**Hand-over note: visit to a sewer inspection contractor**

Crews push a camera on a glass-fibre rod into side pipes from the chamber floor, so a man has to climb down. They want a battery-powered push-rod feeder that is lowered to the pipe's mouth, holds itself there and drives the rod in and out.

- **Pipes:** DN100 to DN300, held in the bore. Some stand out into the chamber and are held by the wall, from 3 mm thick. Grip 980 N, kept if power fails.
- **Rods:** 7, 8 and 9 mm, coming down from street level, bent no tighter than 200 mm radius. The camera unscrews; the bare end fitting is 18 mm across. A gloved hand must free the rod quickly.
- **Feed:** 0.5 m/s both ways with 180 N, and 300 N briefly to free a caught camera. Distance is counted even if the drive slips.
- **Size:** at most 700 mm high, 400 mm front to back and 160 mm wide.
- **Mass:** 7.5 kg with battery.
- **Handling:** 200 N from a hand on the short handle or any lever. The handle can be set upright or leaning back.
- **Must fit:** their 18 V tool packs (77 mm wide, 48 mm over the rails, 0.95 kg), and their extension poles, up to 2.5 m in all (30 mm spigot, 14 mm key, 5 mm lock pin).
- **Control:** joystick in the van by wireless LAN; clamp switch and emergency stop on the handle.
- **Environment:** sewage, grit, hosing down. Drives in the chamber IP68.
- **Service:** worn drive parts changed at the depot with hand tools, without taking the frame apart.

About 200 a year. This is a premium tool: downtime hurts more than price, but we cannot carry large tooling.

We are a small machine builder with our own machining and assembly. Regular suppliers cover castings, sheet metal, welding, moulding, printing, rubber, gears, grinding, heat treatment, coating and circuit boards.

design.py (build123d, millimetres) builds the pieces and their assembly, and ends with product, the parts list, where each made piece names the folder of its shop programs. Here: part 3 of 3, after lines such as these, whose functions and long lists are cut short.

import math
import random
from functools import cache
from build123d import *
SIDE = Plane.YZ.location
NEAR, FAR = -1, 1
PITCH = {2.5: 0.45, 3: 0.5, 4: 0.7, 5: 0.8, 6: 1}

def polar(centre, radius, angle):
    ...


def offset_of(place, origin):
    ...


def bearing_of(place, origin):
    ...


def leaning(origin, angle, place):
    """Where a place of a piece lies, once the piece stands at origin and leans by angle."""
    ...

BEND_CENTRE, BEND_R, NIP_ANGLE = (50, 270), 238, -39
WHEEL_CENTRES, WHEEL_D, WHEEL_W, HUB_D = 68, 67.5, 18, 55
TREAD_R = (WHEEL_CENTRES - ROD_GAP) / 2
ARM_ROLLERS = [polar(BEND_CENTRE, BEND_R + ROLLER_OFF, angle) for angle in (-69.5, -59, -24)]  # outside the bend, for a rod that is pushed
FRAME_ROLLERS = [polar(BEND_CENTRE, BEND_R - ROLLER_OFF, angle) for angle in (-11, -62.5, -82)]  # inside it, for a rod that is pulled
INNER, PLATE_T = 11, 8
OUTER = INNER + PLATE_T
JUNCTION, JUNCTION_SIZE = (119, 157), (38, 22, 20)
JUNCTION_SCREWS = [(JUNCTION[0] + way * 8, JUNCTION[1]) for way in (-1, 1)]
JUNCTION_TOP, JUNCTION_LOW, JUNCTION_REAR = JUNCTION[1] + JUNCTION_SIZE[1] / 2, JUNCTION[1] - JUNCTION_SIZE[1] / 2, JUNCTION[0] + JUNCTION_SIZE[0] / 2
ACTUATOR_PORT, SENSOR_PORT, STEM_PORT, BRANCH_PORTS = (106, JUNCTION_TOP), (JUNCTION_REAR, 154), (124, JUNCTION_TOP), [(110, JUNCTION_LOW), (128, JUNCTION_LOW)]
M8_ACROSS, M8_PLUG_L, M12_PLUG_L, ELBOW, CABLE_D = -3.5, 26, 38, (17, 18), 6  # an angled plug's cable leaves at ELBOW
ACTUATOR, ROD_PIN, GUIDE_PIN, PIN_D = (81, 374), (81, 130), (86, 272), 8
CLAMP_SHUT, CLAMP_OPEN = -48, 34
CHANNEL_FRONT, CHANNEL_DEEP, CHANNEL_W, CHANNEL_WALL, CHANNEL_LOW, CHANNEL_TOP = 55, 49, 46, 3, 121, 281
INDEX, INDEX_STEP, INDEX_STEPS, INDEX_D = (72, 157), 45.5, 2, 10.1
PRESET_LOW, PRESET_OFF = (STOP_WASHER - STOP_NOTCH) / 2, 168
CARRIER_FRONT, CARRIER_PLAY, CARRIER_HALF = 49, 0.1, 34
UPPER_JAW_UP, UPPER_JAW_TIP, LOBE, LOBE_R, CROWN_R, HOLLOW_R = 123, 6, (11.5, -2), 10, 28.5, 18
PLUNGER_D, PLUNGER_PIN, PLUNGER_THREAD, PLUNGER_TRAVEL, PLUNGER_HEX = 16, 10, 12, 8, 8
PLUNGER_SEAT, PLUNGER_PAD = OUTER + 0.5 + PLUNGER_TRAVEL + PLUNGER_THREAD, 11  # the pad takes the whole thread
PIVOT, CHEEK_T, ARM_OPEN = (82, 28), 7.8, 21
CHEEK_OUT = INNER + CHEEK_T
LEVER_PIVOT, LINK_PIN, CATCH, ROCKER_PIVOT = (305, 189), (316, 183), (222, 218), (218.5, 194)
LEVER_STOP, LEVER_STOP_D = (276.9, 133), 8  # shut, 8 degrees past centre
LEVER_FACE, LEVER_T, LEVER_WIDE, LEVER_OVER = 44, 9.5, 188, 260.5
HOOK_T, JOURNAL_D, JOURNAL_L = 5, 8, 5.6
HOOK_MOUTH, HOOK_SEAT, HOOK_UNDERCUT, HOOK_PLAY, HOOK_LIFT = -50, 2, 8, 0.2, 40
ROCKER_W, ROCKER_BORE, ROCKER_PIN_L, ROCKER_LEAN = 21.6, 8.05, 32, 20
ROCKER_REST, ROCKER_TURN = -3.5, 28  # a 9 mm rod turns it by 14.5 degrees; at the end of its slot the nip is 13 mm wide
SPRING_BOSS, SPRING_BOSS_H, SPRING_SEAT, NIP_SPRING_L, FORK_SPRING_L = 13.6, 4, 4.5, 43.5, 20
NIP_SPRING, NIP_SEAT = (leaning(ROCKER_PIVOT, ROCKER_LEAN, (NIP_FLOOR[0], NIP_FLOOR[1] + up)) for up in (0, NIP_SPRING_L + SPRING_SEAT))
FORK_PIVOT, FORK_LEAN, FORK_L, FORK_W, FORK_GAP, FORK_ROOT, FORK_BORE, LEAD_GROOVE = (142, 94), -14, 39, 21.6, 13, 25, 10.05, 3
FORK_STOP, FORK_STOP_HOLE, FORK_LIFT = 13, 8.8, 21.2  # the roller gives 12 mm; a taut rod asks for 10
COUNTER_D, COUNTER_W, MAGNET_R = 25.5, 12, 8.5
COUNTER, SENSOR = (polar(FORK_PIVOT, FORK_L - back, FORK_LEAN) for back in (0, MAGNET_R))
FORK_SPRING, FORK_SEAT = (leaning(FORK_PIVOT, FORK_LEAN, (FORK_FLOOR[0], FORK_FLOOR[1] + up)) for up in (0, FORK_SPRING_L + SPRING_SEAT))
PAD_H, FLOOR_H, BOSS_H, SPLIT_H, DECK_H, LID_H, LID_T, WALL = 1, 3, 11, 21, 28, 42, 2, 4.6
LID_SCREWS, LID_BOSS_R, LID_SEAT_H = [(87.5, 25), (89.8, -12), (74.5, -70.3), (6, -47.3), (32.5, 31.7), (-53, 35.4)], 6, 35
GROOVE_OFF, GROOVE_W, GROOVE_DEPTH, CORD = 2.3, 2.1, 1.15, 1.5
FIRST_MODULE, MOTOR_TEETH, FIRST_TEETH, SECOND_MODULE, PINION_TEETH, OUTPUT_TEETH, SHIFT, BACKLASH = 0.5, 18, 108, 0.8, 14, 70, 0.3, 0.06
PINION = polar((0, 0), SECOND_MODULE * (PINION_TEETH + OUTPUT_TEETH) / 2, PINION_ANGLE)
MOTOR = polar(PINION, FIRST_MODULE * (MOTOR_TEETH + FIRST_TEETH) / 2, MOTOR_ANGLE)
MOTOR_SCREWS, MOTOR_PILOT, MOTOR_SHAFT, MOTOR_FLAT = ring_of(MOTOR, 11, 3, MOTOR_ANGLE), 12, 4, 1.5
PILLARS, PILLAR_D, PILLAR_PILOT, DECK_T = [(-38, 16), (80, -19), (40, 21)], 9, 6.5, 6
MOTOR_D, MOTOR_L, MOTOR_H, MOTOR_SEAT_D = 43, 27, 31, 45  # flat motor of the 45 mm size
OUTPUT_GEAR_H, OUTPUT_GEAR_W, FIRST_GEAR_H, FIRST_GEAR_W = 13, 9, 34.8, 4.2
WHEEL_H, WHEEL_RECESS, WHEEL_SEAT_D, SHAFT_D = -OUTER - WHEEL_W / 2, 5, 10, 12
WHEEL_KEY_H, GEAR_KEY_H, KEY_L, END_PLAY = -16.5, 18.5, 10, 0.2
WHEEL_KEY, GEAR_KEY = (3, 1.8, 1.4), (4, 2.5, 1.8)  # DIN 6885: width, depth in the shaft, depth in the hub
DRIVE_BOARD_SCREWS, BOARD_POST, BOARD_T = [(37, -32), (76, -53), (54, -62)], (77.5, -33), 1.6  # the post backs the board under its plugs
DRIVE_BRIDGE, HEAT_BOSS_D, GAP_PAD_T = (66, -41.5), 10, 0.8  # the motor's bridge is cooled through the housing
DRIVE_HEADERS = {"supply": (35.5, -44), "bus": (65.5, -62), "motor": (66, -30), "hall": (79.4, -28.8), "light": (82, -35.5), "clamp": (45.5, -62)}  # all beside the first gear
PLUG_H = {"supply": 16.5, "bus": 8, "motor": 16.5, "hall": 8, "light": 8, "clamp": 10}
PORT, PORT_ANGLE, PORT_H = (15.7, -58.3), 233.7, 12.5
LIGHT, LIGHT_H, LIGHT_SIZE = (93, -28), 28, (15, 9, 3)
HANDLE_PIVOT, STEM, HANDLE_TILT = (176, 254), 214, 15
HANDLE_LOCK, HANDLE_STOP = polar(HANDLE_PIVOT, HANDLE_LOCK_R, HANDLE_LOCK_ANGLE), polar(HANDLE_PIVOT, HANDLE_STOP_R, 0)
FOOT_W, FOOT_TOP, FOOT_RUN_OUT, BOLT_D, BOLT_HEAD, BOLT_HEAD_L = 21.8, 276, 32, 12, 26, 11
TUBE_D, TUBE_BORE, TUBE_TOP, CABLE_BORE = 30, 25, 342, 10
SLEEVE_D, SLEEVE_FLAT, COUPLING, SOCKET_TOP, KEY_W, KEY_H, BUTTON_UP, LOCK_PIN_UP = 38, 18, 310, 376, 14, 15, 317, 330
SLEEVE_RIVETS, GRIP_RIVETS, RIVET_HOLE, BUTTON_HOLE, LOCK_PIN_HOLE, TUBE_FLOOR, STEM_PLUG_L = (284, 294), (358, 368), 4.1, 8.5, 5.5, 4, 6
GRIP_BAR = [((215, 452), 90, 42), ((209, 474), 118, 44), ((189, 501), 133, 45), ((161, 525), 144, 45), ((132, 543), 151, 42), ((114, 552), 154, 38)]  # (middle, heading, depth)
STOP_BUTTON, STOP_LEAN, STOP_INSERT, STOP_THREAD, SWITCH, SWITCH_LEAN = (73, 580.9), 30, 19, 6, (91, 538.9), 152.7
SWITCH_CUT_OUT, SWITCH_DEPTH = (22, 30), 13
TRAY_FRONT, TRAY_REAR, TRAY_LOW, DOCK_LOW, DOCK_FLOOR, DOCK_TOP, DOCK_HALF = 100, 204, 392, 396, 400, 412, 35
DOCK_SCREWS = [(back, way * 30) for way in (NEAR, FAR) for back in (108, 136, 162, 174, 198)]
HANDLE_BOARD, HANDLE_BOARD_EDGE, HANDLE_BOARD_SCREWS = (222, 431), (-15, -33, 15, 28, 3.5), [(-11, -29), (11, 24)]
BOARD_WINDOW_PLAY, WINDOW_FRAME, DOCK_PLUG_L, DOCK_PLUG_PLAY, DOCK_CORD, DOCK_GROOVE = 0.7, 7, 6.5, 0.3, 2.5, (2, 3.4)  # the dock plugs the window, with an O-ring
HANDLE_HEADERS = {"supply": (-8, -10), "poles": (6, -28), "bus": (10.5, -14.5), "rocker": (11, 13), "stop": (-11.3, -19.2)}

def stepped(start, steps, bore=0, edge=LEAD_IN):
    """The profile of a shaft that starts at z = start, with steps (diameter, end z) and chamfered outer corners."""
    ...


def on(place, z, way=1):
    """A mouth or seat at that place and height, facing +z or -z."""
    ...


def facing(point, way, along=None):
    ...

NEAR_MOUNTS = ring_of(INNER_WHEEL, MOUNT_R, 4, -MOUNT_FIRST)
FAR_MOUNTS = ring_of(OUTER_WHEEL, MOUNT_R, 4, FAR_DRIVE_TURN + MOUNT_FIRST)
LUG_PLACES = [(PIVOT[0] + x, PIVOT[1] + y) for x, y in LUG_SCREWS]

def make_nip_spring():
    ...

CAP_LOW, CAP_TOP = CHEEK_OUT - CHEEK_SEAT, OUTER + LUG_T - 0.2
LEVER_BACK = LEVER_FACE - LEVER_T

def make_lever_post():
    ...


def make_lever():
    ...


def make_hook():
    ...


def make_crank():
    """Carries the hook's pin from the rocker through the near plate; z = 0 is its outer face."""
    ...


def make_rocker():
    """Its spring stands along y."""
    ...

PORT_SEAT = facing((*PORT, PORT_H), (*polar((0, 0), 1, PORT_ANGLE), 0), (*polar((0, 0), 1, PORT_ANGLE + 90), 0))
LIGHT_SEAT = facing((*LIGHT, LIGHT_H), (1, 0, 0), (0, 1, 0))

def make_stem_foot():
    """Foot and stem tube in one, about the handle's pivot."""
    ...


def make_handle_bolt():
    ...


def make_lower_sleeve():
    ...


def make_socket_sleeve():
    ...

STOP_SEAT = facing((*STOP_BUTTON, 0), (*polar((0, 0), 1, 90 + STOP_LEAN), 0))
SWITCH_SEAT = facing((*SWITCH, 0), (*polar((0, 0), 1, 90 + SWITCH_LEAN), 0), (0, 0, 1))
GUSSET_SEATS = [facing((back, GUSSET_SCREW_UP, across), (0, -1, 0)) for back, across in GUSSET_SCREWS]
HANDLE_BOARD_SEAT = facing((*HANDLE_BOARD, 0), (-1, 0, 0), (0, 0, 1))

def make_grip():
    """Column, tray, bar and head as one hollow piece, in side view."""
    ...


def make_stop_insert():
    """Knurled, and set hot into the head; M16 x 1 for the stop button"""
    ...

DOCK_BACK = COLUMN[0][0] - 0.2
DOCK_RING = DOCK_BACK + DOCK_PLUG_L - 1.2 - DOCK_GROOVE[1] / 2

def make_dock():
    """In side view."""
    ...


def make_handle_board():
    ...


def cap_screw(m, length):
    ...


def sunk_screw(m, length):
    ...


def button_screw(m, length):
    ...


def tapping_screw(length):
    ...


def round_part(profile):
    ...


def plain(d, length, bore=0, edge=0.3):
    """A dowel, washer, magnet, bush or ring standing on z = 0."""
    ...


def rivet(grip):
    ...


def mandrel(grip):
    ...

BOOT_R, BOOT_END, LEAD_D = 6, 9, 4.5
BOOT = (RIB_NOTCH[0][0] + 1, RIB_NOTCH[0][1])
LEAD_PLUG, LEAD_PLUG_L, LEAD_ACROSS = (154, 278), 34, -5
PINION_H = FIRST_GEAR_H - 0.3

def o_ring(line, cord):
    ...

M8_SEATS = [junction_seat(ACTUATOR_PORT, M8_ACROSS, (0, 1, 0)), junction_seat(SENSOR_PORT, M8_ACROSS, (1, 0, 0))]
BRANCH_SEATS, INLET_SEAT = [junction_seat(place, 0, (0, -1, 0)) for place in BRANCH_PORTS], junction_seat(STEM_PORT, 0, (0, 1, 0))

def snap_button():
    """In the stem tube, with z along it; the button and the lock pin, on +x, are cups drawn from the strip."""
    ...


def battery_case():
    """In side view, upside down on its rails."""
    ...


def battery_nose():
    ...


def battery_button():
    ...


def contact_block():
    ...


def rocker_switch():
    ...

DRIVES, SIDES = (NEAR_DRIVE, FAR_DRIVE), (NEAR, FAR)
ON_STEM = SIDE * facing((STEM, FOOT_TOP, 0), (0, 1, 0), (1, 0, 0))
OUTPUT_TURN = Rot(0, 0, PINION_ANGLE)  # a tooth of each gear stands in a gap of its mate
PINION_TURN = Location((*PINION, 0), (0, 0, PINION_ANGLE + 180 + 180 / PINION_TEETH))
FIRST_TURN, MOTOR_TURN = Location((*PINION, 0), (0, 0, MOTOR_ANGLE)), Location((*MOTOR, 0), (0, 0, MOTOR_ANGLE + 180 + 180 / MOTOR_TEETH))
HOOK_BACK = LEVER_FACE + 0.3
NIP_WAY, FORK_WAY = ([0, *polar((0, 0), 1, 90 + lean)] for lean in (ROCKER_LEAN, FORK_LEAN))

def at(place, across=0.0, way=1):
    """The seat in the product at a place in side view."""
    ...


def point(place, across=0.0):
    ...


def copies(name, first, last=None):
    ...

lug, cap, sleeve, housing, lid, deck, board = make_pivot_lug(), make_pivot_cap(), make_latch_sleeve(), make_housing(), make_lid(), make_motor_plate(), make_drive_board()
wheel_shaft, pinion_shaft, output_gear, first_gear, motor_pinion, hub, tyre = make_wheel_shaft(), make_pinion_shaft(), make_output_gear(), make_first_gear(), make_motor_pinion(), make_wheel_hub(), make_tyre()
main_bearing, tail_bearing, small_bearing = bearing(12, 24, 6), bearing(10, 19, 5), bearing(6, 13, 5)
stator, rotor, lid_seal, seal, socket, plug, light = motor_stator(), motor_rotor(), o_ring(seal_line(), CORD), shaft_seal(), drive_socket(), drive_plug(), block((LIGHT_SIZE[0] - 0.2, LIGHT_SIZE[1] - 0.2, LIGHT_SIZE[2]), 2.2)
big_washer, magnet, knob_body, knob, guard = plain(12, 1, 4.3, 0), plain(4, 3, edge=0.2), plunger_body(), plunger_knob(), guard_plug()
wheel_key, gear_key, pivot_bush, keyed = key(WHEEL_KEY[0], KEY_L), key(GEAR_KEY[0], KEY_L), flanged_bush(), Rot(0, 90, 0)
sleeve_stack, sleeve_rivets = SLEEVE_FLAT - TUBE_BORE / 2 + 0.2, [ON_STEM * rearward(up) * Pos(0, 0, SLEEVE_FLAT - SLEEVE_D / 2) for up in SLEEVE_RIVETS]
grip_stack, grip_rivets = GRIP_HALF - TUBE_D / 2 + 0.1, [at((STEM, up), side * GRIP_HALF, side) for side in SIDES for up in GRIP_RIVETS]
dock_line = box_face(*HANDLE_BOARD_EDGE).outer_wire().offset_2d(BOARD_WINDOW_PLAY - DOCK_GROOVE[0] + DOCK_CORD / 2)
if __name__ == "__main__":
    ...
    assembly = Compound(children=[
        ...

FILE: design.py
        *[at(place, side * INNER, -side) * sunk_screw(4, 14) for side in SIDES for place in LUG_PLACES],  # Lug screw
        *[at(PIVOT, side * (OUTER + 1), -side) * pivot_bush for side in SIDES],  # Pivot bush
        *[at(PIVOT, side * CAP_LOW, side) * cap for side in SIDES],  # Pivot cap
        *[at(PIVOT, side * (CAP_TOP - 6), side) * cap_screw(3, 12) for side in SIDES],  # Cap screw
        at(LEVER_PIVOT, -CHEEK_OUT, NEAR) * make_lever_post(),  # Lever post-1
        at(LEVER_PIVOT, -INNER) * button_screw(6, 12),  # Lever post screw-1
        at(LEVER_STOP, -INNER - 30) * plain(LEVER_STOP_D, 30),  # Lever stop-1
        at(LEVER_PIVOT, -LEVER_FACE) * make_lever(),  # Lever-1
        at(LEVER_PIVOT, -LEVER_BACK - JOURNAL_L - 0.1, NEAR) * big_washer,  # Lever washer-1
        at(LEVER_PIVOT, -LEVER_BACK - JOURNAL_L - 1.1, NEAR) * button_screw(4, 8),  # Lever screw-1
        at(LINK_PIN, -HOOK_BACK - HOOK_T) * make_hook(),  # Hook-1
        *[at(place, -LEVER_FACE, NEAR) * sleeve for place in (LINK_PIN, CATCH)],  # Latch sleeve
        at(LINK_PIN, -LEVER_FACE - JOURNAL_L - 1.4, NEAR) * cap_screw(5, 16),  # Link screw-1
        at(CATCH, -LEVER_FACE - JOURNAL_L - 1.4, NEAR) * cap_screw(5, 60),  # Catch screw-1
        at(CATCH, -LEVER_FACE) * make_crank(),  # Crank-1
        at(ROCKER_PIVOT) * Rot(0, 0, ROCKER_LEAN) * make_rocker(),  # Rocker-1
        at(ROCKER_PIVOT, -ROCKER_PIN_L / 2) * plain(8, ROCKER_PIN_L, edge=0.8),  # Rocker pin-1
        facing(point(NIP_SPRING), NIP_WAY) * make_nip_spring(),  # Nip spring-1
        *[drive * housing for drive in DRIVES],  # Housing
        *[at(place, side * INNER, -side) * sunk_screw(4, 14) for side, places in zip(SIDES, (NEAR_MOUNTS, FAR_MOUNTS)) for place in places],  # Mount screw
        *[drive * on((0, 0), 0, -1) * seal for drive in DRIVES],  # Shaft seal
        *[drive * Pos(0, 0, 1) * main_bearing[0] for drive in DRIVES],  # Main bearing inner
        *[drive * Pos(0, 0, 1) * main_bearing[1] for drive in DRIVES],  # Main bearing outer
        *[drive * Pos(0, 0, DECK_H) * tail_bearing[0] for drive in DRIVES],  # Tail bearing inner
        *[drive * Pos(0, 0, DECK_H) * tail_bearing[1] for drive in DRIVES],  # Tail bearing outer
        *[drive * on(PINION, high) * small_bearing[0] for drive in DRIVES for high in (BOSS_H - 5, DECK_H)],  # Pinion bearing inner
        *[drive * on(PINION, high) * small_bearing[1] for drive in DRIVES for high in (BOSS_H - 5, DECK_H)],  # Pinion bearing outer
        *[drive * OUTPUT_TURN * wheel_shaft for drive in DRIVES],  # Wheel shaft
        *[drive * OUTPUT_TURN * Pos(SHAFT_D / 2 - GEAR_KEY[1], 0, GEAR_KEY_H) * keyed * gear_key for drive in DRIVES],  # Gear key
        *[drive * OUTPUT_TURN * Pos(0, 0, OUTPUT_GEAR_H) * output_gear for drive in DRIVES],  # Output gear
        *[drive * PINION_TURN * pinion_shaft for drive in DRIVES],  # Pinion shaft
        *[drive * Pos(0, 0, DECK_H) * deck for drive in DRIVES],  # Motor plate
        *[drive * on(place, DECK_H + DECK_T) * sunk_screw(4, 12) for drive in DRIVES for place in PILLARS],  # Plate screw
        *[drive * on(MOTOR, MOTOR_H) * stator for drive in DRIVES],  # Motor stator
        *[drive * MOTOR_TURN * Pos(0, 0, MOTOR_H) * rotor for drive in DRIVES],  # Motor rotor
        *[drive * on(place, DECK_H + DECK_T) * sunk_screw(3, 6) for drive in DRIVES for place in MOTOR_SCREWS],  # Motor screw
        *[drive * MOTOR_TURN * Pos(0, 0, PINION_H) * motor_pinion for drive in DRIVES],  # Motor pinion
        *[drive * FIRST_TURN * Pos(0, 0, FIRST_GEAR_H) * first_gear for drive in DRIVES],  # First gear
        *[drive * on(DRIVE_BRIDGE, BOSS_H - GAP_PAD_T) * plain(HEAT_BOSS_D, GAP_PAD_T, edge=0) for drive in DRIVES],  # Gap pad
        *[drive * Pos(0, 0, BOSS_H) * board for drive in DRIVES],  # Drive board
        *[drive * on(place, BOSS_H + BOARD_T) * cap_screw(2.5, 6) for drive in DRIVES for place in DRIVE_BOARD_SCREWS],  # Board screw
        *[drive * PORT_SEAT * socket for drive in DRIVES],  # Drive socket
        *[drive * PORT_SEAT * plug for drive in DRIVES],  # Drive plug
        *[drive * Pos(0, 0, SPLIT_H - GROOVE_DEPTH + CORD / 2) * lid_seal for drive in DRIVES],  # Lid seal
        *[drive * lid for drive in DRIVES],  # Lid
        *[drive * LIGHT_SEAT * light for drive in DRIVES],  # Work light
        *[drive * on(place, LID_SEAT_H) * cap_screw(3, 20) for drive in DRIVES for place in LID_SCREWS],  # Lid screw
        *[drive * OUTPUT_TURN * Pos(WHEEL_SEAT_D / 2 - WHEEL_KEY[1], 0, WHEEL_KEY_H) * keyed * wheel_key for drive in DRIVES],  # Wheel key
        *[drive * OUTPUT_TURN * Pos(0, 0, WHEEL_H) * hub for drive in DRIVES],  # Wheel hub
        *[drive * OUTPUT_TURN * Pos(0, 0, WHEEL_H + WHEEL_W / 2) * tyre for drive in DRIVES],  # Tyre
        *[drive * on((0, 0), WHEEL_H + WHEEL_RECESS, -1) * big_washer for drive in DRIVES],  # Wheel washer
        *[drive * on((0, 0), WHEEL_H + WHEEL_RECESS - 1, -1) * button_screw(4, 10) for drive in DRIVES],  # Wheel screw
        at(HANDLE_PIVOT) * make_stem_foot(),  # Stem foot-1
        at(HANDLE_STOP, -15) * plain(6, 30),  # Handle stop-1
        at(HANDLE_PIVOT, -OUTER, NEAR) * make_handle_bolt(),  # Handle bolt-1
        at(HANDLE_PIVOT, OUTER) * plain(18, 1.6, 6.4, 0),  # Bolt washer-1
        at(HANDLE_PIVOT, OUTER + 1.6) * button_screw(6, 12),  # Bolt screw-1
        ON_STEM * Pos(0, 0, TUBE_FLOOR) * round_part(stepped(-36, [(CABLE_BORE, 0), (14, 1.5)], CABLE_D)),  # Stem grommet-1
        ON_STEM * make_lower_sleeve(),  # Lower sleeve-1
        *[seat * rivet(sleeve_stack) for seat in sleeve_rivets],  # Sleeve rivet
        *[seat * mandrel(sleeve_stack) for seat in sleeve_rivets],  # Sleeve mandrel
        ON_STEM * Pos(0, 0, BUTTON_UP - FOOT_TOP) * snap_button(),  # Snap button-1
        ON_STEM * Pos(0, 0, TUBE_TOP - FOOT_TOP) * round_part(stepped(-STEM_PLUG_L, [(TUBE_BORE - 0.1, 0), (14, 7)])),  # Stem plug-1
        ON_STEM * Pos(0, 0, TUBE_TOP - FOOT_TOP) * round_part([(14.1, 0), (TUBE_D - 0.05, 0), (TUBE_D - 0.05, 11), (0, 11), (0, 7.2), (14.1, 7.2)]),  # Handle socket-1
        ON_STEM * make_socket_sleeve(),  # Socket sleeve-1
        SIDE * make_grip(),  # Grip-1
        *[seat * rivet(grip_stack) for seat in grip_rivets],  # Grip rivet
        *[seat * mandrel(grip_stack) for seat in grip_rivets],  # Grip mandrel
        SIDE * HANDLE_BOARD_SEAT * make_handle_board(),  # Handle board-1
        *[SIDE * HANDLE_BOARD_SEAT * on(place, BOARD_T) * tapping_screw(9.5) for place in HANDLE_BOARD_SCREWS],  # Handle board screw
        SIDE * STOP_SEAT * Pos(0, 0, -STOP_THREAD) * make_stop_insert(),  # Stop insert-1
        SIDE * STOP_SEAT * round_part([(0, -16), (14, -16), (14, -7), (16, -7), (16, 0), (19, 0), (19, 3), (22, 7), (22, 8), (0, 8)]),  # Stop body-1
        SIDE * STOP_SEAT * Pos(0, 0, 8) * plain(23, 8, edge=1.5),  # Stop knob-1
        SIDE * SWITCH_SEAT * rocker_switch(),  # Clamp switch-1
        SIDE * make_dock(),  # Dock-1
        *[facing((across, back, TRAY_LOW), (0, 0, -1)) * tapping_screw(13) for back, across in DOCK_SCREWS],  # Dock screw
        *[SIDE * seat * tapping_screw(9.5) for seat in GUSSET_SEATS],  # Gusset screw
        SIDE * HANDLE_BOARD_SEAT * Pos(0, 0, HANDLE_BOARD[0] - DOCK_RING) * o_ring(dock_line, DOCK_CORD),  # Dock seal-1
        SIDE * contact_block(),  # Contact block-1
        SIDE * battery_case(),  # Battery case-1
        SIDE * battery_nose(),  # Battery nose-1
        SIDE * battery_button(),  # Battery button-1
    ])

    ALU, STAINLESS, GEAR_STEEL = "aluminium 6061-T6", "stainless steel 303", "case-hardening steel 16MnCr5"

    def made(name, material, finish, **more):
        return {name: {"folder": name.lower().replace(" ", "_"), "material": material, "finish": finish, **more}}

    def bought(name, sold_as, material=None, finish=None, grams=None, **more):
        return {name: {"bought": sold_as, **{word: value for word, value in (("material", material), ("finish", finish), ("grams", grams)) if value}, **more}}

    def thread(male, d, pitch, start, end):
        return {"male": male, "d": d, "pitch": pitch, "from": list(start), "to": list(end)}

    ACTUATOR_NAME = "electric linear actuator 18 V 2.5 A, 1200 N, 6 mm/s, stroke 100, self-locking, with end switches set to 82, IP68"
    MOTOR_NAME = "flat brushless motor 45 mm, 27 long, 18 V 65 W, 4840 rpm, 0.13 N m, with Hall sensors and a short shaft"
    PLUNGER_NAME, GRIT_NAME = "index plunger M16x1.5, short thread, hardened pin 10, travel 8, side load 1200 N, stainless", "carbide hardfacing, grit 1 to 2 mm in copper braze"
    BATTERY_NAME, STOP_NAME = "lithium-ion tool battery 18 V 8 Ah, with protection and thermistor", "emergency stop button 16 mm, 23 mm head, twist release, 2 NC, 24 V 1 A, IP67"
    COUPLER_NAME, PORT_NAME = "pole connector pair, 4 poles, 18 V 16 A, keyed, IP67", "circular connector M12 hybrid, Y-coded, 4 x 6 A and 4 signal poles, IP68"
    pieces = {}
    for name in ("Near plate", "Far plate", "Stay", "Spring seat", "Rest post", "Top bridge", "Fork", "Slide channel", "Carrier", "Jaw plate", "Near cheek", "Far cheek", "Pivot lug", "Crank",
                 "Rocker", "Housing", "Motor plate", "Lid", "Wheel hub", "Stem foot", "Handle bolt", "Lower sleeve", "Socket sleeve"):
        pieces |= made(name, ALU, "aluminium")
    for name in ("Top pin", "Rod pin", "Guide pin", "Measuring roller", "Lever post"):
        pieces |= made(name, STAINLESS, "stainless steel")
    for name in ("Output gear", "Pinion shaft", "First gear", "Motor pinion"):
        pieces |= made(name, GEAR_STEEL, "steel")

    for entry in (
        made("Grip shell", "stainless steel 304", "copper"), made("Grip sleeve", "stainless steel 304", "copper"), made("Hook", "stainless steel 304", "stainless steel"),
        made("Gib", "stainless steel 304", "stainless steel"), made("Guide roller", "acetal (POM)", "black plastic"), made("Liner", "acetal (POM)", "white plastic"),
        *(made(name, "stainless steel 420", "stainless steel") for name in ("Latch sleeve", "Wheel shaft")),
        made("Pivot cap", ALU, "#1f5f9f anodised aluminium"), made("Lever", ALU, "#26261f anodised aluminium"), made("Tyre", "TPU", "#c8702a plastic"),
        *(made(name, "stainless steel 304", "stainless steel") for name in ("Nip spring", "Fork spring")), made("Stop insert", "brass C360", "brass"),
        *(made(name, "PA12", "#222222 plastic") for name in ("Grip", "Dock")), made("Drive board", "FR4", "green"), made("Handle board", "FR4", "green"),
        *(bought(name, size, finish="stainless steel") for name, size in (
            ("Frame screw", "ISO10642 M4x16"), ("Post screw", "ISO4762 M4x35"), ("Top screw", "ISO4762 M4x10"), ("Shell screw", "ISO10642 M3x10"), ("Junction screw", "ISO10642 M3x12"),
            ("Slide screw", "ISO10642 M4x10"), ("Stop screw", "ISO7380 M4x10"), ("Stop washer", "ISO7089 M4"), ("Blanking screw", "ISO10642 M3x8"), ("Lever post screw", "ISO7380 M6x12"),
            ("Gib screw", "ISO7380 M4x12"), ("Jaw screw", "ISO10642 M3x10"), ("Cheek screw", "ISO7380 M4x12"),
            ("Lug screw", "ISO10642 M4x14"), ("Cap screw", "ISO4762 M3x12"), ("Lever screw", "ISO7380 M4x8"), ("Link screw", "ISO4762 M5x16"), ("Catch screw", "ISO4762 M5x60"),
            ("Mount screw", "ISO10642 M4x14"), ("Plate screw", "ISO10642 M4x12"), ("Motor screw", "ISO10642 M3x6"), ("Board screw", "ISO4762 M2.5x6"), ("Lid screw", "ISO4762 M3x20"),
            ("Bolt screw", "ISO7380 M6x12"), ("Handle board screw", "TAPPING 2.9x9.5"), ("Dock screw", "TAPPING 2.9x13"), ("Gusset screw", "TAPPING 2.9x9.5"),
            ("Stop pin", "ISO2338 4x30"), ("Fork pin", "ISO2338 6x20"), ("Lever stop", "ISO2338 8x30"), ("Handle stop", "ISO2338 6x30"), ("Rocker pin", "ISO2338 8x32"))),
        bought("Wheel screw", "button head screw ISO 7380 M4 x 10, stainless, with a locking patch", "stainless steel", "stainless steel", 1.4, threads=[thread(True, 4, PITCH[4], (0, 0, 0), (0, 0, -10))]),
        bought("Guard plug", "snap-in blanking plug for a 10 mm hole, flat head 14, grip 6.8", "LDPE", "#b4b8bc plastic", 0.3),
        *(bought(name, "large washer ISO 7093 M4", "stainless steel", "stainless steel", 0.8) for name in ("Top washer", "Lever washer", "Wheel washer")),
        bought("Bolt washer", "large washer ISO 7093 M6", "stainless steel", "stainless steel", 2.8), bought("Magnet", "MAGNET 4x3"),
        *(bought(f"{name} bearing {ring}", f"BEARING {size}") for name, size in (("Main", 6901), ("Tail", 6800), ("Pinion", 686)) for ring in ("inner", "outer")),
        *(bought(name, GRIT_NAME, "copper", "copper", grams) for name, grams in (("Shell grit", 9), ("Crown grit", 7), ("Hollow grit", 7.5))),  # bought as rod and brazed on
        bought("Junction", "potted distribution box, M12 inlet 18 V 16 A, two M12 outlets with a 6 A fuse each, two M8 sockets, brass inserts M3, IP68", "polyurethane", "black plastic", 45,
               threads=[thread(False, 3, 0.5, (*offset_of(place, JUNCTION), 0), (*offset_of(place, JUNCTION), -6)) for place in JUNCTION_SCREWS]
               + [thread(male, d, 1, *(tuple((seat * Pos(0, 0, z)).position) for z in span))
                  for male, d, span, seats in ((False, 8, (0, -7.5), M8_SEATS), (False, 12, (0, -8.5), BRANCH_SEATS), (True, 12, (2, 10), [INLET_SEAT])) for seat in seats]),
        bought("Branch plug", PORT_NAME + ", straight plug", "TPU", "black plastic", 14, threads=[thread(True, 12, 1, (0, 0, 0), (0, 0, -7))]),
        bought("Supply plug", "circular connector M12, L-coded, 4 x 16 A, IP68, angled plug", "TPU", "black plastic", 16, threads=[thread(False, 12, 1, (0, 0, 2), (0, 0, 10))]),
        bought("Lead plug", "in-line connector pair, 2 poles, 18 V 5 A, IP68", "TPU", "black plastic", 5),
        bought("Junction plug", "moulded circular plug M8 A, 4 pins, 30 V 3 A, IP68", "TPU", "black plastic", 5, threads=[thread(True, 8, 1, (0, 0, 0), (0, 0, -6))]),
        bought("Roller bush", "plain bush 6 x 8 x 12, plastic", "filled pa6 with solid lubricant", "dark grey plastic", 0.4),
        bought("Pivot bush", "flanged plain bush 10 x 12 x 7, flange 18, plastic", "filled pa6 with solid lubricant", "dark grey plastic", 0.6),
        bought("Distance sensor", "potted two-channel Hall sensor 6 mm, 5 to 24 V, open collector, IP68", "epoxy", "black plastic", 1),
        bought("Actuator housing", ACTUATOR_NAME, "aluminium and zinc", "aluminium", 380), bought("Actuator motor", ACTUATOR_NAME, "steel", "#c4c8cc paint", 250),
        bought("Actuator boot", ACTUATOR_NAME, "PVC", "#9a9da0 plastic", 1), bought("Actuator end cap", ACTUATOR_NAME, "PA6", "black plastic", 10), bought("Actuator rod", ACTUATOR_NAME, "aluminium", "aluminium", 110),
        bought("Plunger ring", "distance ring 16 x 22 x 4.5 for index plungers", "stainless steel", "stainless steel", 6),
        bought("Plunger body", PLUNGER_NAME, "stainless steel", "blackened steel", 22, threads=[thread(True, PLUNGER_D, 1.5, (0, 0, -1), (0, 0, -PLUNGER_THREAD))]),
        bought("Plunger knob", PLUNGER_NAME, "stainless pin with a pa6 knob", "black plastic", 30),
        bought("Shaft seal", "rotary shaft seal 12 x 22 x 7, type AS with two lips, stainless spring, nbr", "rubber", "black rubber", 4.1), bought("Lid seal", "O-ring 143 x 1.5, nbr", "rubber NBR", "black rubber", 1),
        bought("Dock seal", "O-ring 53 x 2.5, nbr", "rubber NBR", "black rubber", 1.1),
        bought("Gear key", "parallel key DIN6885 A 4 x 4 x 10, steel C45", "steel C45", "bright steel", 1.15), bought("Wheel key", "parallel key DIN6885 A 3 x 3 x 10, stainless", "stainless steel", "stainless steel", 0.7),
        bought("Motor stator", MOTOR_NAME, "steel and copper", "steel", 85, threads=[thread(False, 3, 0.5, (*offset_of(place, MOTOR), 0), (*offset_of(place, MOTOR), -4.7)) for place in MOTOR_SCREWS]),
        bought("Motor rotor", MOTOR_NAME, "steel with neodymium magnets", "blackened steel", 60),
        bought("Drive socket", PORT_NAME + ", panel socket", "brass", "nickel", 12, threads=[thread(True, 12, 1, (0, 0, 0), (0, 0, -8)), thread(True, 12, 1, (0, 0, 2), (0, 0, 10))]),
        bought("Drive plug", PORT_NAME + ", angled plug", "TPU", "black plastic", 16, threads=[thread(False, 12, 1, (0, 0, 2), (0, 0, 10))]),
        bought("Gap pad", "self-adhesive thermal gap pad 10 x 1, 3 W/mK, drawn squeezed", "silicone", "grey rubber", 0.2),
        bought("Work light", "potted LED module 18 V 1 W, IP68", "epoxy", "#d8dc8a plastic", 1),
        *(bought(f"{name} {part}", f"blind rivet 4 x {length}, dome, aluminium with a stainless mandrel, grip {grip}", *words, set=True) for name, length, grip in (("Sleeve", 10, "5 to 6.5"), ("Grip", 12, "6.5 to 8.5"))
          for part, *words in (("rivet", "aluminium AlMg3.5", "aluminium", 0.4), ("mandrel", "stainless steel", "stainless steel", 0.45))),
        bought("Snap button", "tube snap clip with a release button 8 mm and a lock pin 5 mm, for 30 mm tube", "stainless spring steel 301", "blackened steel", 6, flexible=True),
        bought("Stem grommet", "push-in cable sleeve for a 10 mm hole, 36 long, cable 6", "rubber EPDM", "black rubber", 2.4),
        bought("Stem plug", COUPLER_NAME + ", plug", "PA6", "black plastic", 10), bought("Handle socket", COUPLER_NAME + ", socket", "PA6", "black plastic", 10),
        bought("Stop body", STOP_NAME, "PA6", "#e8c23a plastic", 14, threads=[thread(True, 16, 1, (0, 0, 0), (0, 0, -7))]), bought("Stop knob", STOP_NAME, "PA6", "#d8281e plastic", 4),
        bought("Clamp switch", "sealed rocker switch with a panel gasket, cut-out 30 x 22, momentary both ways, 18 V 6 A, IP65", "PA6", "black plastic", 12),
        bought("Contact block", "contact block for 18 V tool packs, 30 A", "PA6", "black plastic", 10),
        bought("Battery case", BATTERY_NAME, "PC-ABS", "#2a2a2a plastic", 930), bought("Battery nose", BATTERY_NAME, "PC-ABS", "#e01420 plastic", 15), bought("Battery button", BATTERY_NAME, "PC-ABS", "#e01420 plastic", 10),
    ):
        pieces |= entry
    pieces["Far plate"]["threads"] = [thread(False, PLUNGER_D, 1.5, (*HANDLE_LOCK, 0), (*HANDLE_LOCK, PLATE_T))]
    pieces["Stop insert"]["threads"] = [thread(False, 16, 1, (0, 0, 0), (0, 0, STOP_THREAD))]
    pieces["Carrier"]["threads"] = [thread(False, PLUNGER_D, 1.5, *((across, INDEX[1] - UPPER_JAW_UP, CARRIER_FRONT - INDEX[0]) for across in (CHANNEL_W / 2, PLUNGER_SEAT)))]

    X, Y, Z = [1, 0, 0], [0, 1, 0], [0, 0, 1]
    SIDE_NAMES = {1: "near", 2: "far"}

    def times(way, factor):
        return [factor * part for part in way]

    def put(names, way=None, travel=40):
        return {"put": [names] if isinstance(names, str) else names, **({"from": way, "travel": travel} if way else {})}

    def group(name, *steps):
        return {"group": name, "steps": list(steps)}

    def hinge(name, on_body, place, span=None, axis=X, **more):
        return {"name": name, "type": "hinge", "on": on_body, "moves": name, "at": point(place), "axis": axis, **({"range": span} if span else {}), **more}

    def slide(name, on_body, start, axis, span, **more):
        return {"name": name, "type": "slide", "on": on_body, "moves": name, "at": start, "axis": axis, "range": span, **more}

    def own(k, name, count=1):
        """The copies of a piece that belong to drive k."""
        return copies(name, (k - 1) * count + 1, k * count)

    def in_drive(k, x, y, z):
        return list((DRIVES[k - 1] * Pos(x, y, z)).position)

    def drive_case(k):
        counts = {"Mount screw": 4, "Pinion bearing outer": 2, "Plate screw": 3, "Motor screw": 3, "Board screw": 3, "Lid screw": 6}
        single = ("Housing", "Shaft seal", "Main bearing outer", "Tail bearing outer", "Motor plate", "Motor stator", "Gap pad", "Drive board", "Drive socket", "Drive plug", "Lid seal", "Lid", "Work light")
        return [copy for name in (*counts, *single) for copy in own(k, name, counts.get(name, 1))]

    def drive_bodies(k):
        on_wheel = ("Wheel shaft", "Main bearing inner", "Tail bearing inner", "Gear key", "Output gear", "Wheel key", "Wheel hub", "Tyre", "Wheel washer", "Wheel screw")
        return {f"{SIDE_NAMES[k]} wheel": [f"{name}-{k}" for name in on_wheel], f"{SIDE_NAMES[k]} pinion": [f"Pinion shaft-{k}", f"First gear-{k}", *own(k, "Pinion bearing inner", 2)],
                f"{SIDE_NAMES[k]} rotor": [f"Motor rotor-{k}", f"Motor pinion-{k}"]}

    def drive_joins(k):
        low, high = 2 * k - 1, 2 * k
        # The main bearing's outer ring is set with medium-strength anaerobic retaining compound, so that the shaft can be drawn again.
        pairs = [("Shaft seal", "Housing", "press"), ("Main bearing outer", "Housing", "glue"), ("Tail bearing outer", "Motor plate", "press"), ("Main bearing inner", "Wheel shaft", "press"),
                 ("Tail bearing inner", "Wheel shaft", "press"), ("Output gear", "Wheel shaft", "press"), ("First gear", "Pinion shaft", "press"), ("Motor pinion", "Motor rotor", "glue"),
                 ("Tyre", "Wheel hub", "overmould"), ("Work light", "Lid", "glue"), ("Gap pad", "Housing", "glue")]
        return [[f"{a}-{k}", f"{b}-{k}", how] for a, b, how in pairs] + [
            [f"Pinion bearing outer-{low}", f"Housing-{k}", "press"], [f"Pinion bearing outer-{high}", f"Motor plate-{k}", "press"],
            [f"Pinion bearing inner-{low}", f"Pinion shaft-{k}", "glue"], [f"Pinion bearing inner-{high}", f"Pinion shaft-{k}", "press"]]

    def drive_joints(k):
        carrier_body, out = ("frame", "arm")[k - 1], times(X, SIDES[k - 1])
        return [hinge(f"{SIDE_NAMES[k]} {name}", carrier_body, in_drive(k, *place, 0)[1:], axis=out) for name, place in (("wheel", (0, 0)), ("pinion", PINION), ("rotor", MOTOR))]

    def drive_couples(k):
        side = SIDE_NAMES[k]
        return [{"follows": f"{side} pinion", "drive": f"{side} wheel", "ratio": -OUTPUT_TEETH / PINION_TEETH, "between": [f"Pinion shaft-{k}", f"Output gear-{k}"]},
                {"follows": f"{side} rotor", "drive": f"{side} pinion", "ratio": -FIRST_TEETH / MOTOR_TEETH, "between": [f"Motor pinion-{k}", f"First gear-{k}"]}]

    def drive_steps(k):
        """Builds drive k; its wheel rolls in from behind, and the drive's shaft enters it from the side."""
        side, drive = SIDE_NAMES[k], DRIVES[k - 1]
        out, inward, keyway, port = times(X, SIDES[k - 1]), times(X, -SIDES[k - 1]), list((drive * OUTPUT_TURN).x_axis.direction), list((drive * PORT_SEAT).z_axis.direction)
        rings = lambda name, n: [f"{name} bearing inner-{n}", f"{name} bearing outer-{n}"]
        one = lambda name: f"{name}-{k}"
        return [
            group(f"{side} shaft", put(one("Wheel shaft")), put(one("Gear key"), keyway, 15), put(one("Output gear"), out, 25),
                  put(rings("Main", k), inward, 35)),  # pressed up to the collar by its inner ring, with the shaft's end on an anvil
            group(f"{side} deck", put(one("Motor plate")), put(rings("Tail", k), inward, 15), put(rings("Pinion", 2 * k), inward, 15), put([one("Motor stator"), one("Motor rotor")], inward, 25),
                  put(own(k, "Motor screw", 3), out, 20), put(one("Motor pinion"), out, 15), put(one("Pinion shaft"), inward, 20),
                  put(one("First gear"), out, 20)),  # pressed on with the shaft's free end on an anvil, so that no bearing takes the force
            group(f"{side} lid", put(one("Lid")), put(one("Work light"), list(drive.x_axis.direction), 15)),
            group(f"{side} drive", put(one("Housing")), put(one("Shaft seal"), out), put(rings("Pinion", 2 * k - 1), out), put(one("Drive socket"), port, 20),
                  put(one("Gap pad"), out), put(one("Drive board"), out), put(own(k, "Board screw", 3), out), put(f"@{side} shaft", out, 65), put(f"@{side} deck", out),
                  put(own(k, "Plate screw", 3), out), put(one("Lid seal"), out, 25), put(f"@{side} lid", out, 30), put(own(k, "Lid screw", 6), out),
                  put(one("Wheel key"), keyway, 10)),
            group(f"{side} wheel", put(one("Wheel hub")), {"put": [one("Tyre")], "in_place": "poured"}),  # injected round the hub in its mould
            put(f"@{side} wheel", [0, *polar((0, 0), 1, NIP_ANGLE)], 140), put(f"@{side} drive", out), put(own(k, "Mount screw", 4), inward, 50), put(one("Wheel washer"), inward, 25),
            put(one("Wheel screw"), inward, 30), put(own(k, "Guard plug", 4), inward, 12), put(one("Drive plug"), port, 14)]

    def rivet_steps(name, numbers, way):
        return [put([f"{name} rivet-{k}", f"{name} mandrel-{k}"], way, 20) for k in numbers]

    def both(name, count=1, travel=30):
        """Puts the near copies from the near side and the far ones from the far side."""
        return [put(own(k, name, count), times(X, side), travel) for k, side in enumerate(SIDES, 1)]

    NEAR_WAY, FRONT, BELOW = times(X, -1), times(Y, -1), times(Z, -1)
    arm_stays, stop_way, switch_way = copies("Stay", 7, 13), list((SIDE * STOP_SEAT).z_axis.direction), list((SIDE * SWITCH_SEAT).z_axis.direction)
    # Gears are greased before the lids go on; screws in metal that have no locking patch are set with medium thread locker.
    # The nip spring goes in slack, with the rocker turned forward. A lever in the empty wheel bay then lifts the rocker's toe until the crank enters through its slot.
    # The stem's cable is threaded up through foot and grommet on the bench, and only then soldered to the stem plug.
    order = [
        *(group(f"lug {k}", put(f"Pivot lug-{k}"), put(f"Pivot bush-{k}", times(X, -side), 12)) for k, side in enumerate(SIDES, 1)),
        put("Near plate-1"), put("@lug 1", NEAR_WAY), put(copies("Lug screw", 1, 2), X),
        put(copies("Stay", 1, 6), X), put(["Stop pin-1", "Handle stop-1"], X), put(copies("Guide roller", 1, 3), X),
        group("counter roller", put("Measuring roller-1"), put("Roller bush-1", X, 20), put(copies("Magnet", 1, 4), X, 10)),
        group("counter", put("Fork-1"), put("@counter roller", [0, *polar((0, 0), 1, FORK_LEAN)], 30), put("Fork pin-1", X, 30), put("Distance sensor-1", X, 15), put("Fork spring-1", FORK_WAY, 20),
              put("Spring seat-2", FORK_WAY, 20)),
        put("@counter", X), group("nip", put("Rocker-1"), put("Rocker pin-1", NEAR_WAY, 35), put("Nip spring-1", NIP_WAY, 45), put("Spring seat-1", NIP_WAY, 20)), put("@nip", X),
        put(copies("Frame screw", 1, 5), NEAR_WAY),
        group("actuator", put(["Actuator housing-1", "Actuator boot-1", "Actuator motor-1", "Actuator end cap-1", "Actuator rod-1"]), put("Top bridge-1", Z, 20)), put("@actuator", X, 50), put("Lead plug-1", X),
        group("stem", put("Stem foot-1"), put("Stem grommet-1", Z, 105), put("Lower sleeve-1", Z, 70), *rivet_steps("Sleeve", (1, 2), Y), put("Snap button-1", Z, 50), put("Stem plug-1", Z, 20)),
        put("@stem", X),
        group("far side", put("Far plate-1"), put("@lug 2", X), put(copies("Lug screw", 3, 4), NEAR_WAY), put("Junction-1", NEAR_WAY), put(copies("Junction screw", 1, 2), X), put("Supply plug-1", Z, 12)),
        put("@far side", X), put("Junction plug-1", Z, 8), put("Junction plug-2", Y, 8), put(copies("Branch plug", 1, 2), BELOW, 8), put(copies("Frame screw", 6, 12), X), *both("Blanking screw"),
        put("Rest post-1", NEAR_WAY), put("Post screw-1", NEAR_WAY, 45), put("Crank-1", NEAR_WAY), put("Top pin-1", NEAR_WAY, 45), *both("Top washer"), *both("Top screw"),
        put("Handle bolt-1", NEAR_WAY, 45), put("Bolt washer-1", X), put("Bolt screw-1", X), put("Plunger ring-1", X), put(["Plunger body-2", "Plunger knob-2"], X),
        *(step for k, side in enumerate(SIDES, 1) for way in [times(X, side)]
          for step in (group(f"guide {k}", put(f"Liner-{2 * k}"), put(f"Guide pin-{k}", way, 12)), put(f"@guide {k}", way, 15), put(f"Liner-{2 * k - 1}", way, 15))),
        put("Slide channel-1", FRONT, 60), *both("Slide screw"), put("Rod pin-1", NEAR_WAY, 50), put("Stop washer-1", X), put("Stop screw-1", X),
        group("upper shell", put("Grip sleeve-1"), put("Crown grit-1", Z, 20), put("Hollow grit-1", BELOW, 20)),
        group("moving jaw", put("Carrier-1"), put("@upper shell", FRONT, 45), put("Jaw plate-1", FRONT, 20), put(copies("Jaw screw", 1, 2), FRONT, 25),
              put(copies("Gib", 1, 2), Y, 15), put(copies("Gib screw", 1, 4), Y, 20)),
        {"put": ["@moving jaw"], "path": [[0, 0, PRESET_OFF + 2], [0, -70, 0]]}, put(["Plunger body-1", "Plunger knob-1"], X),
        *(step for k, way in ((1, Z), (2, BELOW)) for step in (group(f"shell {k}", put(f"Grip shell-{k}"), put(f"Shell grit-{k}", way, 20)), put(f"@shell {k}", FRONT, 55))),
        *both("Shell screw", 4),
        group("near cheek", put("Near cheek-1"), put("Lever stop-1", NEAR_WAY), put("Lever post-1", NEAR_WAY), put("Lever post screw-1", X)),
        group("arm", put("Far cheek-1"), put(arm_stays, NEAR_WAY), put(copies("Guide roller", 4, 6), NEAR_WAY), put("@near cheek", NEAR_WAY), *both("Cheek screw", 7)),
        {"put": ["@arm"], "path": [[0, 30, 3], [0, 80, -80]]}, *both("Pivot cap"), *both("Cap screw"),
        put("Lever-1", NEAR_WAY), put("Lever washer-1", NEAR_WAY), put("Lever screw-1", NEAR_WAY), put("Hook-1", NEAR_WAY),
        put(copies("Latch sleeve", 1, 2), NEAR_WAY), put("Link screw-1", NEAR_WAY), put("Catch screw-1", NEAR_WAY, 70), *drive_steps(1), *drive_steps(2),
        group("coupling", put("Socket sleeve-1"), put("Handle socket-1", Z, 45)),
        group("dock", put("Dock-1"), put("Contact block-1", FRONT, 100), put("Dock seal-1", Y, 10)),
        group("handle", put("Grip-1"), put("Stop insert-1", stop_way, 15), put(["Stop body-1", "Stop knob-1"], stop_way, 30), put("Clamp switch-1", switch_way, 20),
              put("@coupling", BELOW, 70), *rivet_steps("Grip", (1, 2), NEAR_WAY), *rivet_steps("Grip", (3, 4), X), put("Handle board-1", FRONT, 60),
              put(copies("Handle board screw", 1, 2), FRONT, 60), {"put": ["@dock"], "path": [[0, -7, 0], [0, -11, 4], [0, -110, 4]]},
              put(copies("Dock screw", 1, len(DOCK_SCREWS)) + copies("Gusset screw", 1, 2), BELOW, 20)),
        put("@handle", Z, 60), put(["Battery case-1", "Battery nose-1", "Battery button-1"], FRONT, 100),
    ]

    bodies = {
        "frame": ["Near plate-1", "Far plate-1"],
        "arm": ["Near cheek-1", "Far cheek-1", *arm_stays, *copies("Cheek screw", 1, 14), *copies("Guard plug", 5, 8), *copies("Pivot cap", 1, 2), *copies("Cap screw", 1, 2), "Lever post-1",
                "Lever post screw-1", "Lever stop-1", "Lever washer-1", "Lever screw-1", *drive_case(2)],
        "lever": ["Lever-1", "Latch sleeve-1", "Link screw-1"], "hook": ["Hook-1"], "rocker": ["Rocker-1", "Crank-1", "Rocker pin-1", "Latch sleeve-2", "Catch screw-1"],
        "fork": ["Fork-1", "Fork pin-1", "Distance sensor-1"], "counter": ["Measuring roller-1", "Roller bush-1", *copies("Magnet", 1, 4)],
        **{f"roller {k}": [f"Guide roller-{k}"] for k in range(1, 7)}, **drive_bodies(1), **drive_bodies(2),
        "clamp": ["Slide channel-1", "Actuator rod-1", "Rod pin-1", "Stop washer-1", "Stop screw-1", *copies("Guide pin", 1, 2), *copies("Liner", 1, 4), *copies("Slide screw", 1, 2)],
        "preset": ["Carrier-1", *copies("Gib", 1, 2), *copies("Gib screw", 1, 4), "Grip sleeve-1", "Crown grit-1", "Hollow grit-1", "Jaw plate-1", *copies("Jaw screw", 1, 2), "Plunger body-1"],
        "preset knob": ["Plunger knob-1"], "handle knob": ["Plunger knob-2"],
        "handle": ["Stem foot-1", "Stem grommet-1", "Lower sleeve-1", *copies("Sleeve rivet", 1, 2), *copies("Sleeve mandrel", 1, 2), "Snap button-1", "Stem plug-1", "Handle socket-1", "Socket sleeve-1", "Grip-1",
                   *copies("Grip rivet", 1, 4), *copies("Grip mandrel", 1, 4), "Handle board-1", *copies("Handle board screw", 1, 2), "Stop insert-1", "Stop body-1", "Stop knob-1", "Clamp switch-1", "Dock-1",
                   "Dock seal-1", *copies("Dock screw", 1, len(DOCK_SCREWS)), *copies("Gusset screw", 1, 2), "Contact block-1", "Battery case-1", "Battery nose-1", "Battery button-1"],
    }

    def cable(d, finish, body, first, *stations, last):
        """Runs through stations (x, y, z), leaving along first and arriving along last; a body's name among them holds for those that follow."""
        places = []
        for station in stations:
            if isinstance(station, str):
                body = station
            else:
                places.append((body, Vector(*station)))
        ways = [Vector(*first), *((b - a).normalized() * (c - b).length + (c - b).normalized() * (b - a).length for (_, a), (_, b), (_, c) in zip(places, places[1:], places[2:])), Vector(*last)]
        return {"d": d, "finish": finish, "through": [[name, list(place), list(way.normalized())] for (name, place), way in zip(places, ways)]}

    def drive_cables(k):
        body, inward, pad = ("frame", "arm")[k - 1], times(X, -SIDES[k - 1]), BOSS_H + BOARD_T
        port = lambda across, up: tuple((PORT_SEAT * Pos(across, up, -8)).position)
        from_port, from_motor = (*polar((0, 0), -1, PORT_ANGLE), 0), lambda angle: ((*polar((0, 0), 1, angle), 0), (*polar(MOTOR, MOTOR_D / 2, angle), MOTOR_H - 4.7))

        def lead(d, finish, way, start, stations, header, pin=(0, 0)):
            """Comes down into the top of the header's plug."""
            x, y = DRIVE_HEADERS[header][0] + pin[0], DRIVE_HEADERS[header][1] + pin[1]
            heading = Vector(*in_drive(k, *way)) - Vector(*in_drive(k, 0, 0, 0))
            return cable(d, finish, body, tuple(heading), *(in_drive(k, *place) for place in (start, *stations, (x, y, pad + PLUG_H[header]), (x, y, pad))), last=inward)

        return [lead(1.8, "red plastic", from_port, port(2, 1), [(25, -48.5, 20), (24.5, -47.5, 29), (30, -46.5, 35)], "supply", (0, -2)),
                lead(1.8, "black plastic", from_port, port(-2, 1), [(22.5, -44.5, 20), (24, -43.5, 30), (30, -42.5, 35.5)], "supply", (0, 2)),
                lead(2, "grey plastic", from_port, port(2, -2), [(28, -51, 17), (40, -53, 24), (56, -58, 28)], "bus"),
                lead(2, "brown plastic", from_port, port(3.5, 0), [(29, -53.5, 19), (33, -58, 27), (40, -61, 29.5)], "clamp"),
                lead(2.4, "yellow plastic", *from_motor(255), [(53, -28, 25.5), (53.5, -38, 27.5), (58, -43, 33), (64, -38, 37)], "motor"),
                lead(1.8, "grey plastic", *from_motor(297), [(76, -25.5, 26)], "hall"),
                lead(1.6, "white plastic", (-1, 0, 0), (LIGHT[0] - LIGHT_SIZE[2], LIGHT[1], LIGHT_H), [(84.5, -30.5, 27.5)], "light")]

    def header(name, across=0.0, up=0.0):
        return tuple((SIDE * HANDLE_BOARD_SEAT * on((HANDLE_HEADERS[name][0] + across, HANDLE_HEADERS[name][1] + up), BOARD_T)).position)

    def up_the_bar(across):
        return [point(middle, across) for middle, *_ in GRIP_BAR[1:5]]

    def plug_tail(k):
        seat = DRIVES[k - 1] * PORT_SEAT * Pos(ELBOW[0], 0, ELBOW[1])
        return tuple(seat.x_axis.direction), tuple(seat.position)

    GREY, CONTACTS, SOCKET_UP = "#9a9da0 plastic", DOCK_FLOOR + 5, TUBE_TOP + 11
    stop_terminals = [tuple((SIDE * STOP_SEAT * Pos(0, 0, -16)).position + Vector(across, 0, 0)) for across in (-5.4, -3.6, -1.8, 0)]
    branch_ends = [point((back, up - M12_PLUG_L)) for back, up in BRANCH_PORTS]
    # Rails: 18 V, 12 A from the tool pack, through a 15 A fuse and two MOSFETs in series, to the junction; there a 6 A fuse guards each drive's branch. 3.3 V, 0.5 A from a converter on each board.
    # Emergency stop: each of its two contacts holds one MOSFET's gate, so either cuts drives and radio without software. Clamp rocker: inputs of the handle board, which takes the joystick by WLAN.
    # Stem cable: 18 V and RS-485, which a TVS array guards at each board's plug. Each drive's cable and socket: 18 V, ground and two clamp wires on the power poles; RS-485 and two counter channels on the signal poles.
    # Feed motors: DRV8316 (8 A peak) and Hall inputs of their own drive board, which reads all three phase currents and holds them to 5.7 A in driving and braking, or to 7.5 A for 5 s at up to 0.1 m/s.
    # Clamp actuator: DRV8871 (3 A) of the near board, while the wheels stand; cuts out at 980 N on the jaws. Distance sensor: 18 V from the junction, both channels to the far board.
    # Work lights: a transistor on each board. A solder jumper gives the far board its address. Each grey, brown, yellow or thick black cable has several cores
    cables = [
        *(cable(2.6, colour, "handle", Y, (across, DOCK_BACK, CONTACTS), header("supply", pin), last=Y) for colour, across, pin in (("black plastic", -6, -2.5), ("red plastic", 0, 2.5))),
        *(cable(1.3, "orange plastic", "handle", times(stop_way, -1), start, (start[0], 94, 562), *up_the_bar(start[0])[::-1], (start[0] - 4, 208, 450), (-11.3, 208 - k, 420 + 2 * k), header("stop", up=2 * k - 3), last=Y)
          for k, start in enumerate(stop_terminals)),
        *(cable(1.3, colour, "handle", times(switch_way, -1), tuple((SIDE * SWITCH_SEAT * Pos(6 + 2 * k, 0, -SWITCH_DEPTH)).position), (6 + 1.5 * k, 104, 555), *up_the_bar(6 + 1.5 * k)[::-1], (9, 208, 455 + 2 * k),
                header("rocker", up=2 * k), last=Y) for k, colour in ((-1, "blue plastic"), (0, "black plastic"), (1, "green plastic"))),
        cable(4, "black plastic", "handle", FRONT, header("poles"), (4, 206, 389), (0, 211, 372), (0, STEM, SOCKET_UP), last=BELOW),
        cable(2, "grey plastic", "handle", FRONT, header("bus"), (11, 204, 403), (7, 208, 376), (6, STEM, SOCKET_UP), last=BELOW),
        cable(CABLE_D, GREY, "handle", BELOW, (0, STEM, TUBE_TOP - STEM_PLUG_L), (7.5, STEM, 305), (0, STEM, 282), (0, STEM, 268), (0, STEM, 247), "frame", (-1.5, 212, 235), (-6, 205.5, 222), (-12, 198, 211),
              (-13.8, 188, 203), (-11, 175, 196), (-4, 160, 189), point((STEM_PORT[0] + ELBOW[0], JUNCTION_TOP + ELBOW[1])), last=FRONT),
        cable(LEAD_D, GREY, "frame", NEAR_WAY, point(BOOT, BOOT_END), (LEAD_ACROSS, 152, 341), *(point((LEAD_PLUG[0], LEAD_PLUG[1] + up), LEAD_ACROSS) for up in (LEAD_PLUG_L + 6, LEAD_PLUG_L, 0, -3)),
              (LEAD_ACROSS, 149, 257), (LEAD_ACROSS, 136, 242), (LEAD_ACROSS, 117, 228), (-4, 107, 210), point((ACTUATOR_PORT[0], JUNCTION_TOP + M8_PLUG_L), M8_ACROSS), last=BELOW),
        cable(CABLE_D, GREY, "frame", *plug_tail(1), (-33, 174, 49), (-34, 158, 44), (-32, 141, 47), (-27, 128, 57), (-19, 119, 71), (-7, 112.5, 88), branch_ends[0], last=Z),
        # The far cable lies round its housing and hangs in a loop in the window, which gives the 8 mm that it needs when the arm swings wide.
        cable(CABLE_D, GREY, "arm", *plug_tail(2), (32, 226, 198), (32, 195, 197), (33, 168, 177), "frame", (37, 146, 130), (38, 132, 100), (20, 126, 79), (0, 127.5, 97), branch_ends[1], last=Z),
        cable(2.4, "black plastic", "fork", FORK_WAY, *(point(polar(SENSOR, along, 90 + FORK_LEAN), 9.3) for along in (3, 14)), "frame", (7, 176, 120), (5, 171.5, 140), (0.5, 171.5, 150),
              point((JUNCTION_REAR + M8_PLUG_L, SENSOR_PORT[1]), M8_ACROSS), last=FRONT),
        *drive_cables(1), *drive_cables(2)]

    def hooked(lever):
        """The latch at that angle of its lever: the hook lets the rocker back onto its stop, and then slides off the sleeve along its mouth."""
        link = leaning(LEVER_PIVOT, lever, offset_of(LINK_PIN, LEVER_PIVOT))
        reach, arm, base = math.dist(CATCH, LINK_PIN), math.dist(CATCH, ROCKER_PIVOT), math.dist(link, ROCKER_PIVOT)
        spread = math.degrees(math.acos((arm ** 2 + base ** 2 - reach ** 2) / (2 * arm * base)))
        rocker = max(ROCKER_REST, bearing_of(CATCH, ROCKER_PIVOT) - bearing_of(link, ROCKER_PIVOT) - spread)
        catch = leaning(ROCKER_PIVOT, -rocker, offset_of(CATCH, ROCKER_PIVOT))
        aside = reach * math.sin(math.radians(HOOK_MOUTH - bearing_of(LINK_PIN, CATCH)))
        hook = bearing_of(link, catch) + math.degrees(math.asin(aside / math.dist(link, catch))) - HOOK_MOUTH - lever
        return {"lever": lever, "hook": round(hook, 2), "rocker": round(rocker, 2)}

    UNHOOKED = {"lever": LEVER_WIDE, "hook": -LEVER_WIDE - HOOK_LIFT}
    unlatch = [{"move": hooked(lever), "seconds": 0.04, "steady": True} for lever in range(0, 113, 8)]
    product = {
        "name": "Push-rod feeder for sewer cameras", "yearly": 200, "pieces": pieces, "bodies": bodies,
        "joins": [
            *([f"Shell grit-{k}", f"Grip shell-{k}", "braze"] for k in (1, 2)), *([f"{name} grit-1", "Grip sleeve-1", "braze"] for name in ("Crown", "Hollow")),
            *([f"Pivot bush-{k}", f"Pivot lug-{k}", "press"] for k in (1, 2)), *([f"Magnet-{k}", "Measuring roller-1", "glue"] for k in range(1, 5)),
            ["Fork pin-1", "Fork-1", "press"], ["Roller bush-1", "Measuring roller-1", "press"], ["Distance sensor-1", "Fork-1", "glue"], ["Lever stop-1", "Near cheek-1", "press"],
            ["Rocker pin-1", "Rocker-1", "press"], ["Rod pin-1", "Slide channel-1", "press"], ["Stem grommet-1", "Stem foot-1", "press"], ["Stem plug-1", "Stem foot-1", "glue"], ["Handle socket-1", "Socket sleeve-1", "glue"],
            ["Snap button-1", "Socket sleeve-1", "snap"], ["Stop insert-1", "Grip-1", "press"], ["Clamp switch-1", "Grip-1", "snap"],
            *([f"Guide pin-{k}", f"Liner-{2 * k}", "press"] for k in (1, 2)), *([f"Guard plug-{k}", "Far plate-1" if k <= 4 else "Near cheek-1", "snap"] for k in range(1, 9)),
            ["Contact block-1", "Dock-1", "glue"], ["Battery button-1", "Dock-1", "snap"],
            *(join for name, count, held in (("Sleeve", 2, "Stem foot-1"), ("Grip", 4, "Socket sleeve-1")) for k in range(1, count + 1)
              for join in ([f"{name} rivet-{k}", held, "stake"], [f"{name} mandrel-{k}", f"{name} rivet-{k}", "press"])), *drive_joins(1), *drive_joins(2)],
        "joints": [
            slide("clamp", "frame", point(ROD_PIN), Z, [CLAMP_SHUT, CLAMP_OPEN]),
            slide("preset", "clamp", point(INDEX), Z, [PRESET_LOW, PRESET_OFF], comes_out=True, after={"preset knob": PLUNGER_TRAVEL}, holds_by=["Plunger knob-1", "Slide channel-1"]),
            slide("preset knob", "preset", point(INDEX, PLUNGER_SEAT), X, [0, PLUNGER_TRAVEL]),
            hinge("arm", "frame", PIVOT, [-ARM_OPEN, 0], after=UNHOOKED, holds_by=["Hook-1", "Latch sleeve-2"]),
            hinge("lever", "arm", LEVER_PIVOT, [0, LEVER_OVER], holds_by="hand"),  # the nip spring keeps it shut past centre, with a rod or without
            hinge("hook", "lever", LINK_PIN, [-LEVER_OVER - HOOK_LIFT, 5], holds_by="hand"),
            hinge("rocker", "frame", ROCKER_PIVOT, [ROCKER_REST, ROCKER_TURN], NEAR_WAY, after=UNHOOKED), hinge("fork", "frame", FORK_PIVOT, [0, FORK_LIFT]), hinge("counter", "fork", COUNTER),
            *(hinge(f"roller {k}", "arm" if place in ARM_ROLLERS else "frame", place) for k, place in enumerate(FRAME_ROLLERS + ARM_ROLLERS, 1)), *drive_joints(1), *drive_joints(2),
            slide("handle knob", "frame", point(HANDLE_LOCK, OUTER), X, [0, PLUNGER_TRAVEL]),
            hinge("handle", "frame", HANDLE_PIVOT, [0, HANDLE_TILT], NEAR_WAY, after={"handle knob": PLUNGER_TRAVEL}, holds_by=["Plunger knob-2", "Stem foot-1"])],
        "stops": [{"joint": joint, "at": end, "between": pair} for joint, ends, pair in (
            ("clamp", (CLAMP_SHUT, CLAMP_OPEN), ["Liner-1", "Near plate-1"]), ("preset", (PRESET_LOW,), ["Carrier-1", "Stop washer-1"]), ("arm", (-ARM_OPEN, 0), ["Near cheek-1", "Near plate-1"]),
            ("lever", (0,), ["Lever-1", "Lever stop-1"]), ("lever", (LEVER_OVER,), ["Lever-1", "Crank-1"]), ("rocker", (ROCKER_REST, ROCKER_TURN), ["Crank-1", "Near plate-1"]),
            ("fork", (0, FORK_LIFT), ["Fork-1", "Stop pin-1"]), ("handle", (0, HANDLE_TILT), ["Stem foot-1", "Handle stop-1"])) for end in ends],
        "followers": [{"joint": "hook", "between": ["Hook-1", "Latch sleeve-2"], "pushed": True}],  # the sleeve turns the hook, until a hand lifts it off
        "couples": drive_couples(1) + drive_couples(2),
        "springs": [{"copy": "Nip spring-1", "from": ["frame", point(polar(NIP_SPRING, NIP_SPRING_L, 90 + ROCKER_LEAN))], "to": ["rocker", point(NIP_SPRING)]},
                    {"copy": "Fork spring-1", "from": ["frame", point(polar(FORK_SPRING, FORK_SPRING_L, 90 + FORK_LEAN))], "to": ["fork", point(FORK_SPRING)]}],
        "drives": [{"joint": "clamp", "by": ["Actuator housing-1", "Actuator rod-1"], "rated": 1200, "peak": 1400, "speed": 6, "brake": True},
                   *({"joint": f"{side} wheel", "by": [f"Motor stator-{k}", f"Motor rotor-{k}"], "rated": 3.4, "peak": 5.7, "speed": 930} for k, side in SIDE_NAMES.items())],
        "tools": [{"on": "Grip sleeve-1", "at": point(((UPPER_JAW_TIP + CARRIER_FRONT) / 2, UPPER_JAW_UP)), "payload_kg": 100}],  # the jaws' force on the pipe; nothing is lifted
        "cables": cables, "order": order,
        "show": [*unlatch[1:], {"move": UNHOOKED, "seconds": 0.3}, {"move": {"arm": -ARM_OPEN}, "seconds": 0.5}, {"move": {"arm": 0}, "seconds": 0.5}, {**unlatch[-1], "seconds": 0.3}, *unlatch[-2::-1],
                 {"move": {"clamp": CLAMP_SHUT}, "seconds": 0.8}, {"move": {"clamp": CLAMP_OPEN}, "seconds": 1},
                 {"light": True, "seconds": 0.3}, {"move": {"near wheel": 1440, "far wheel": 1440, "counter": round(-1440 * TREAD_R / (COUNTER_D / 2))}, "seconds": 1.6, "steady": True}],
        "stands": False, "mounted": ["Grip shell-2"],  # wedged in the pipe's mouth by both jaws
        "spec": {"size": [None, 330, 600], "grams": 7500, "volts": 18, "loads": [
            {"on": "Grip sleeve-1", "newtons": 980, "way": BELOW}, {"on": "Grip-1", "newtons": 200, "way": Y, "at": point(GRIP_BAR[3][0])}, {"joint": "lever", "newtons": 200},
            *({"joint": f"{side} wheel", "newton_metres": 5.7} for side in SIDE_NAMES.values())]},
    }
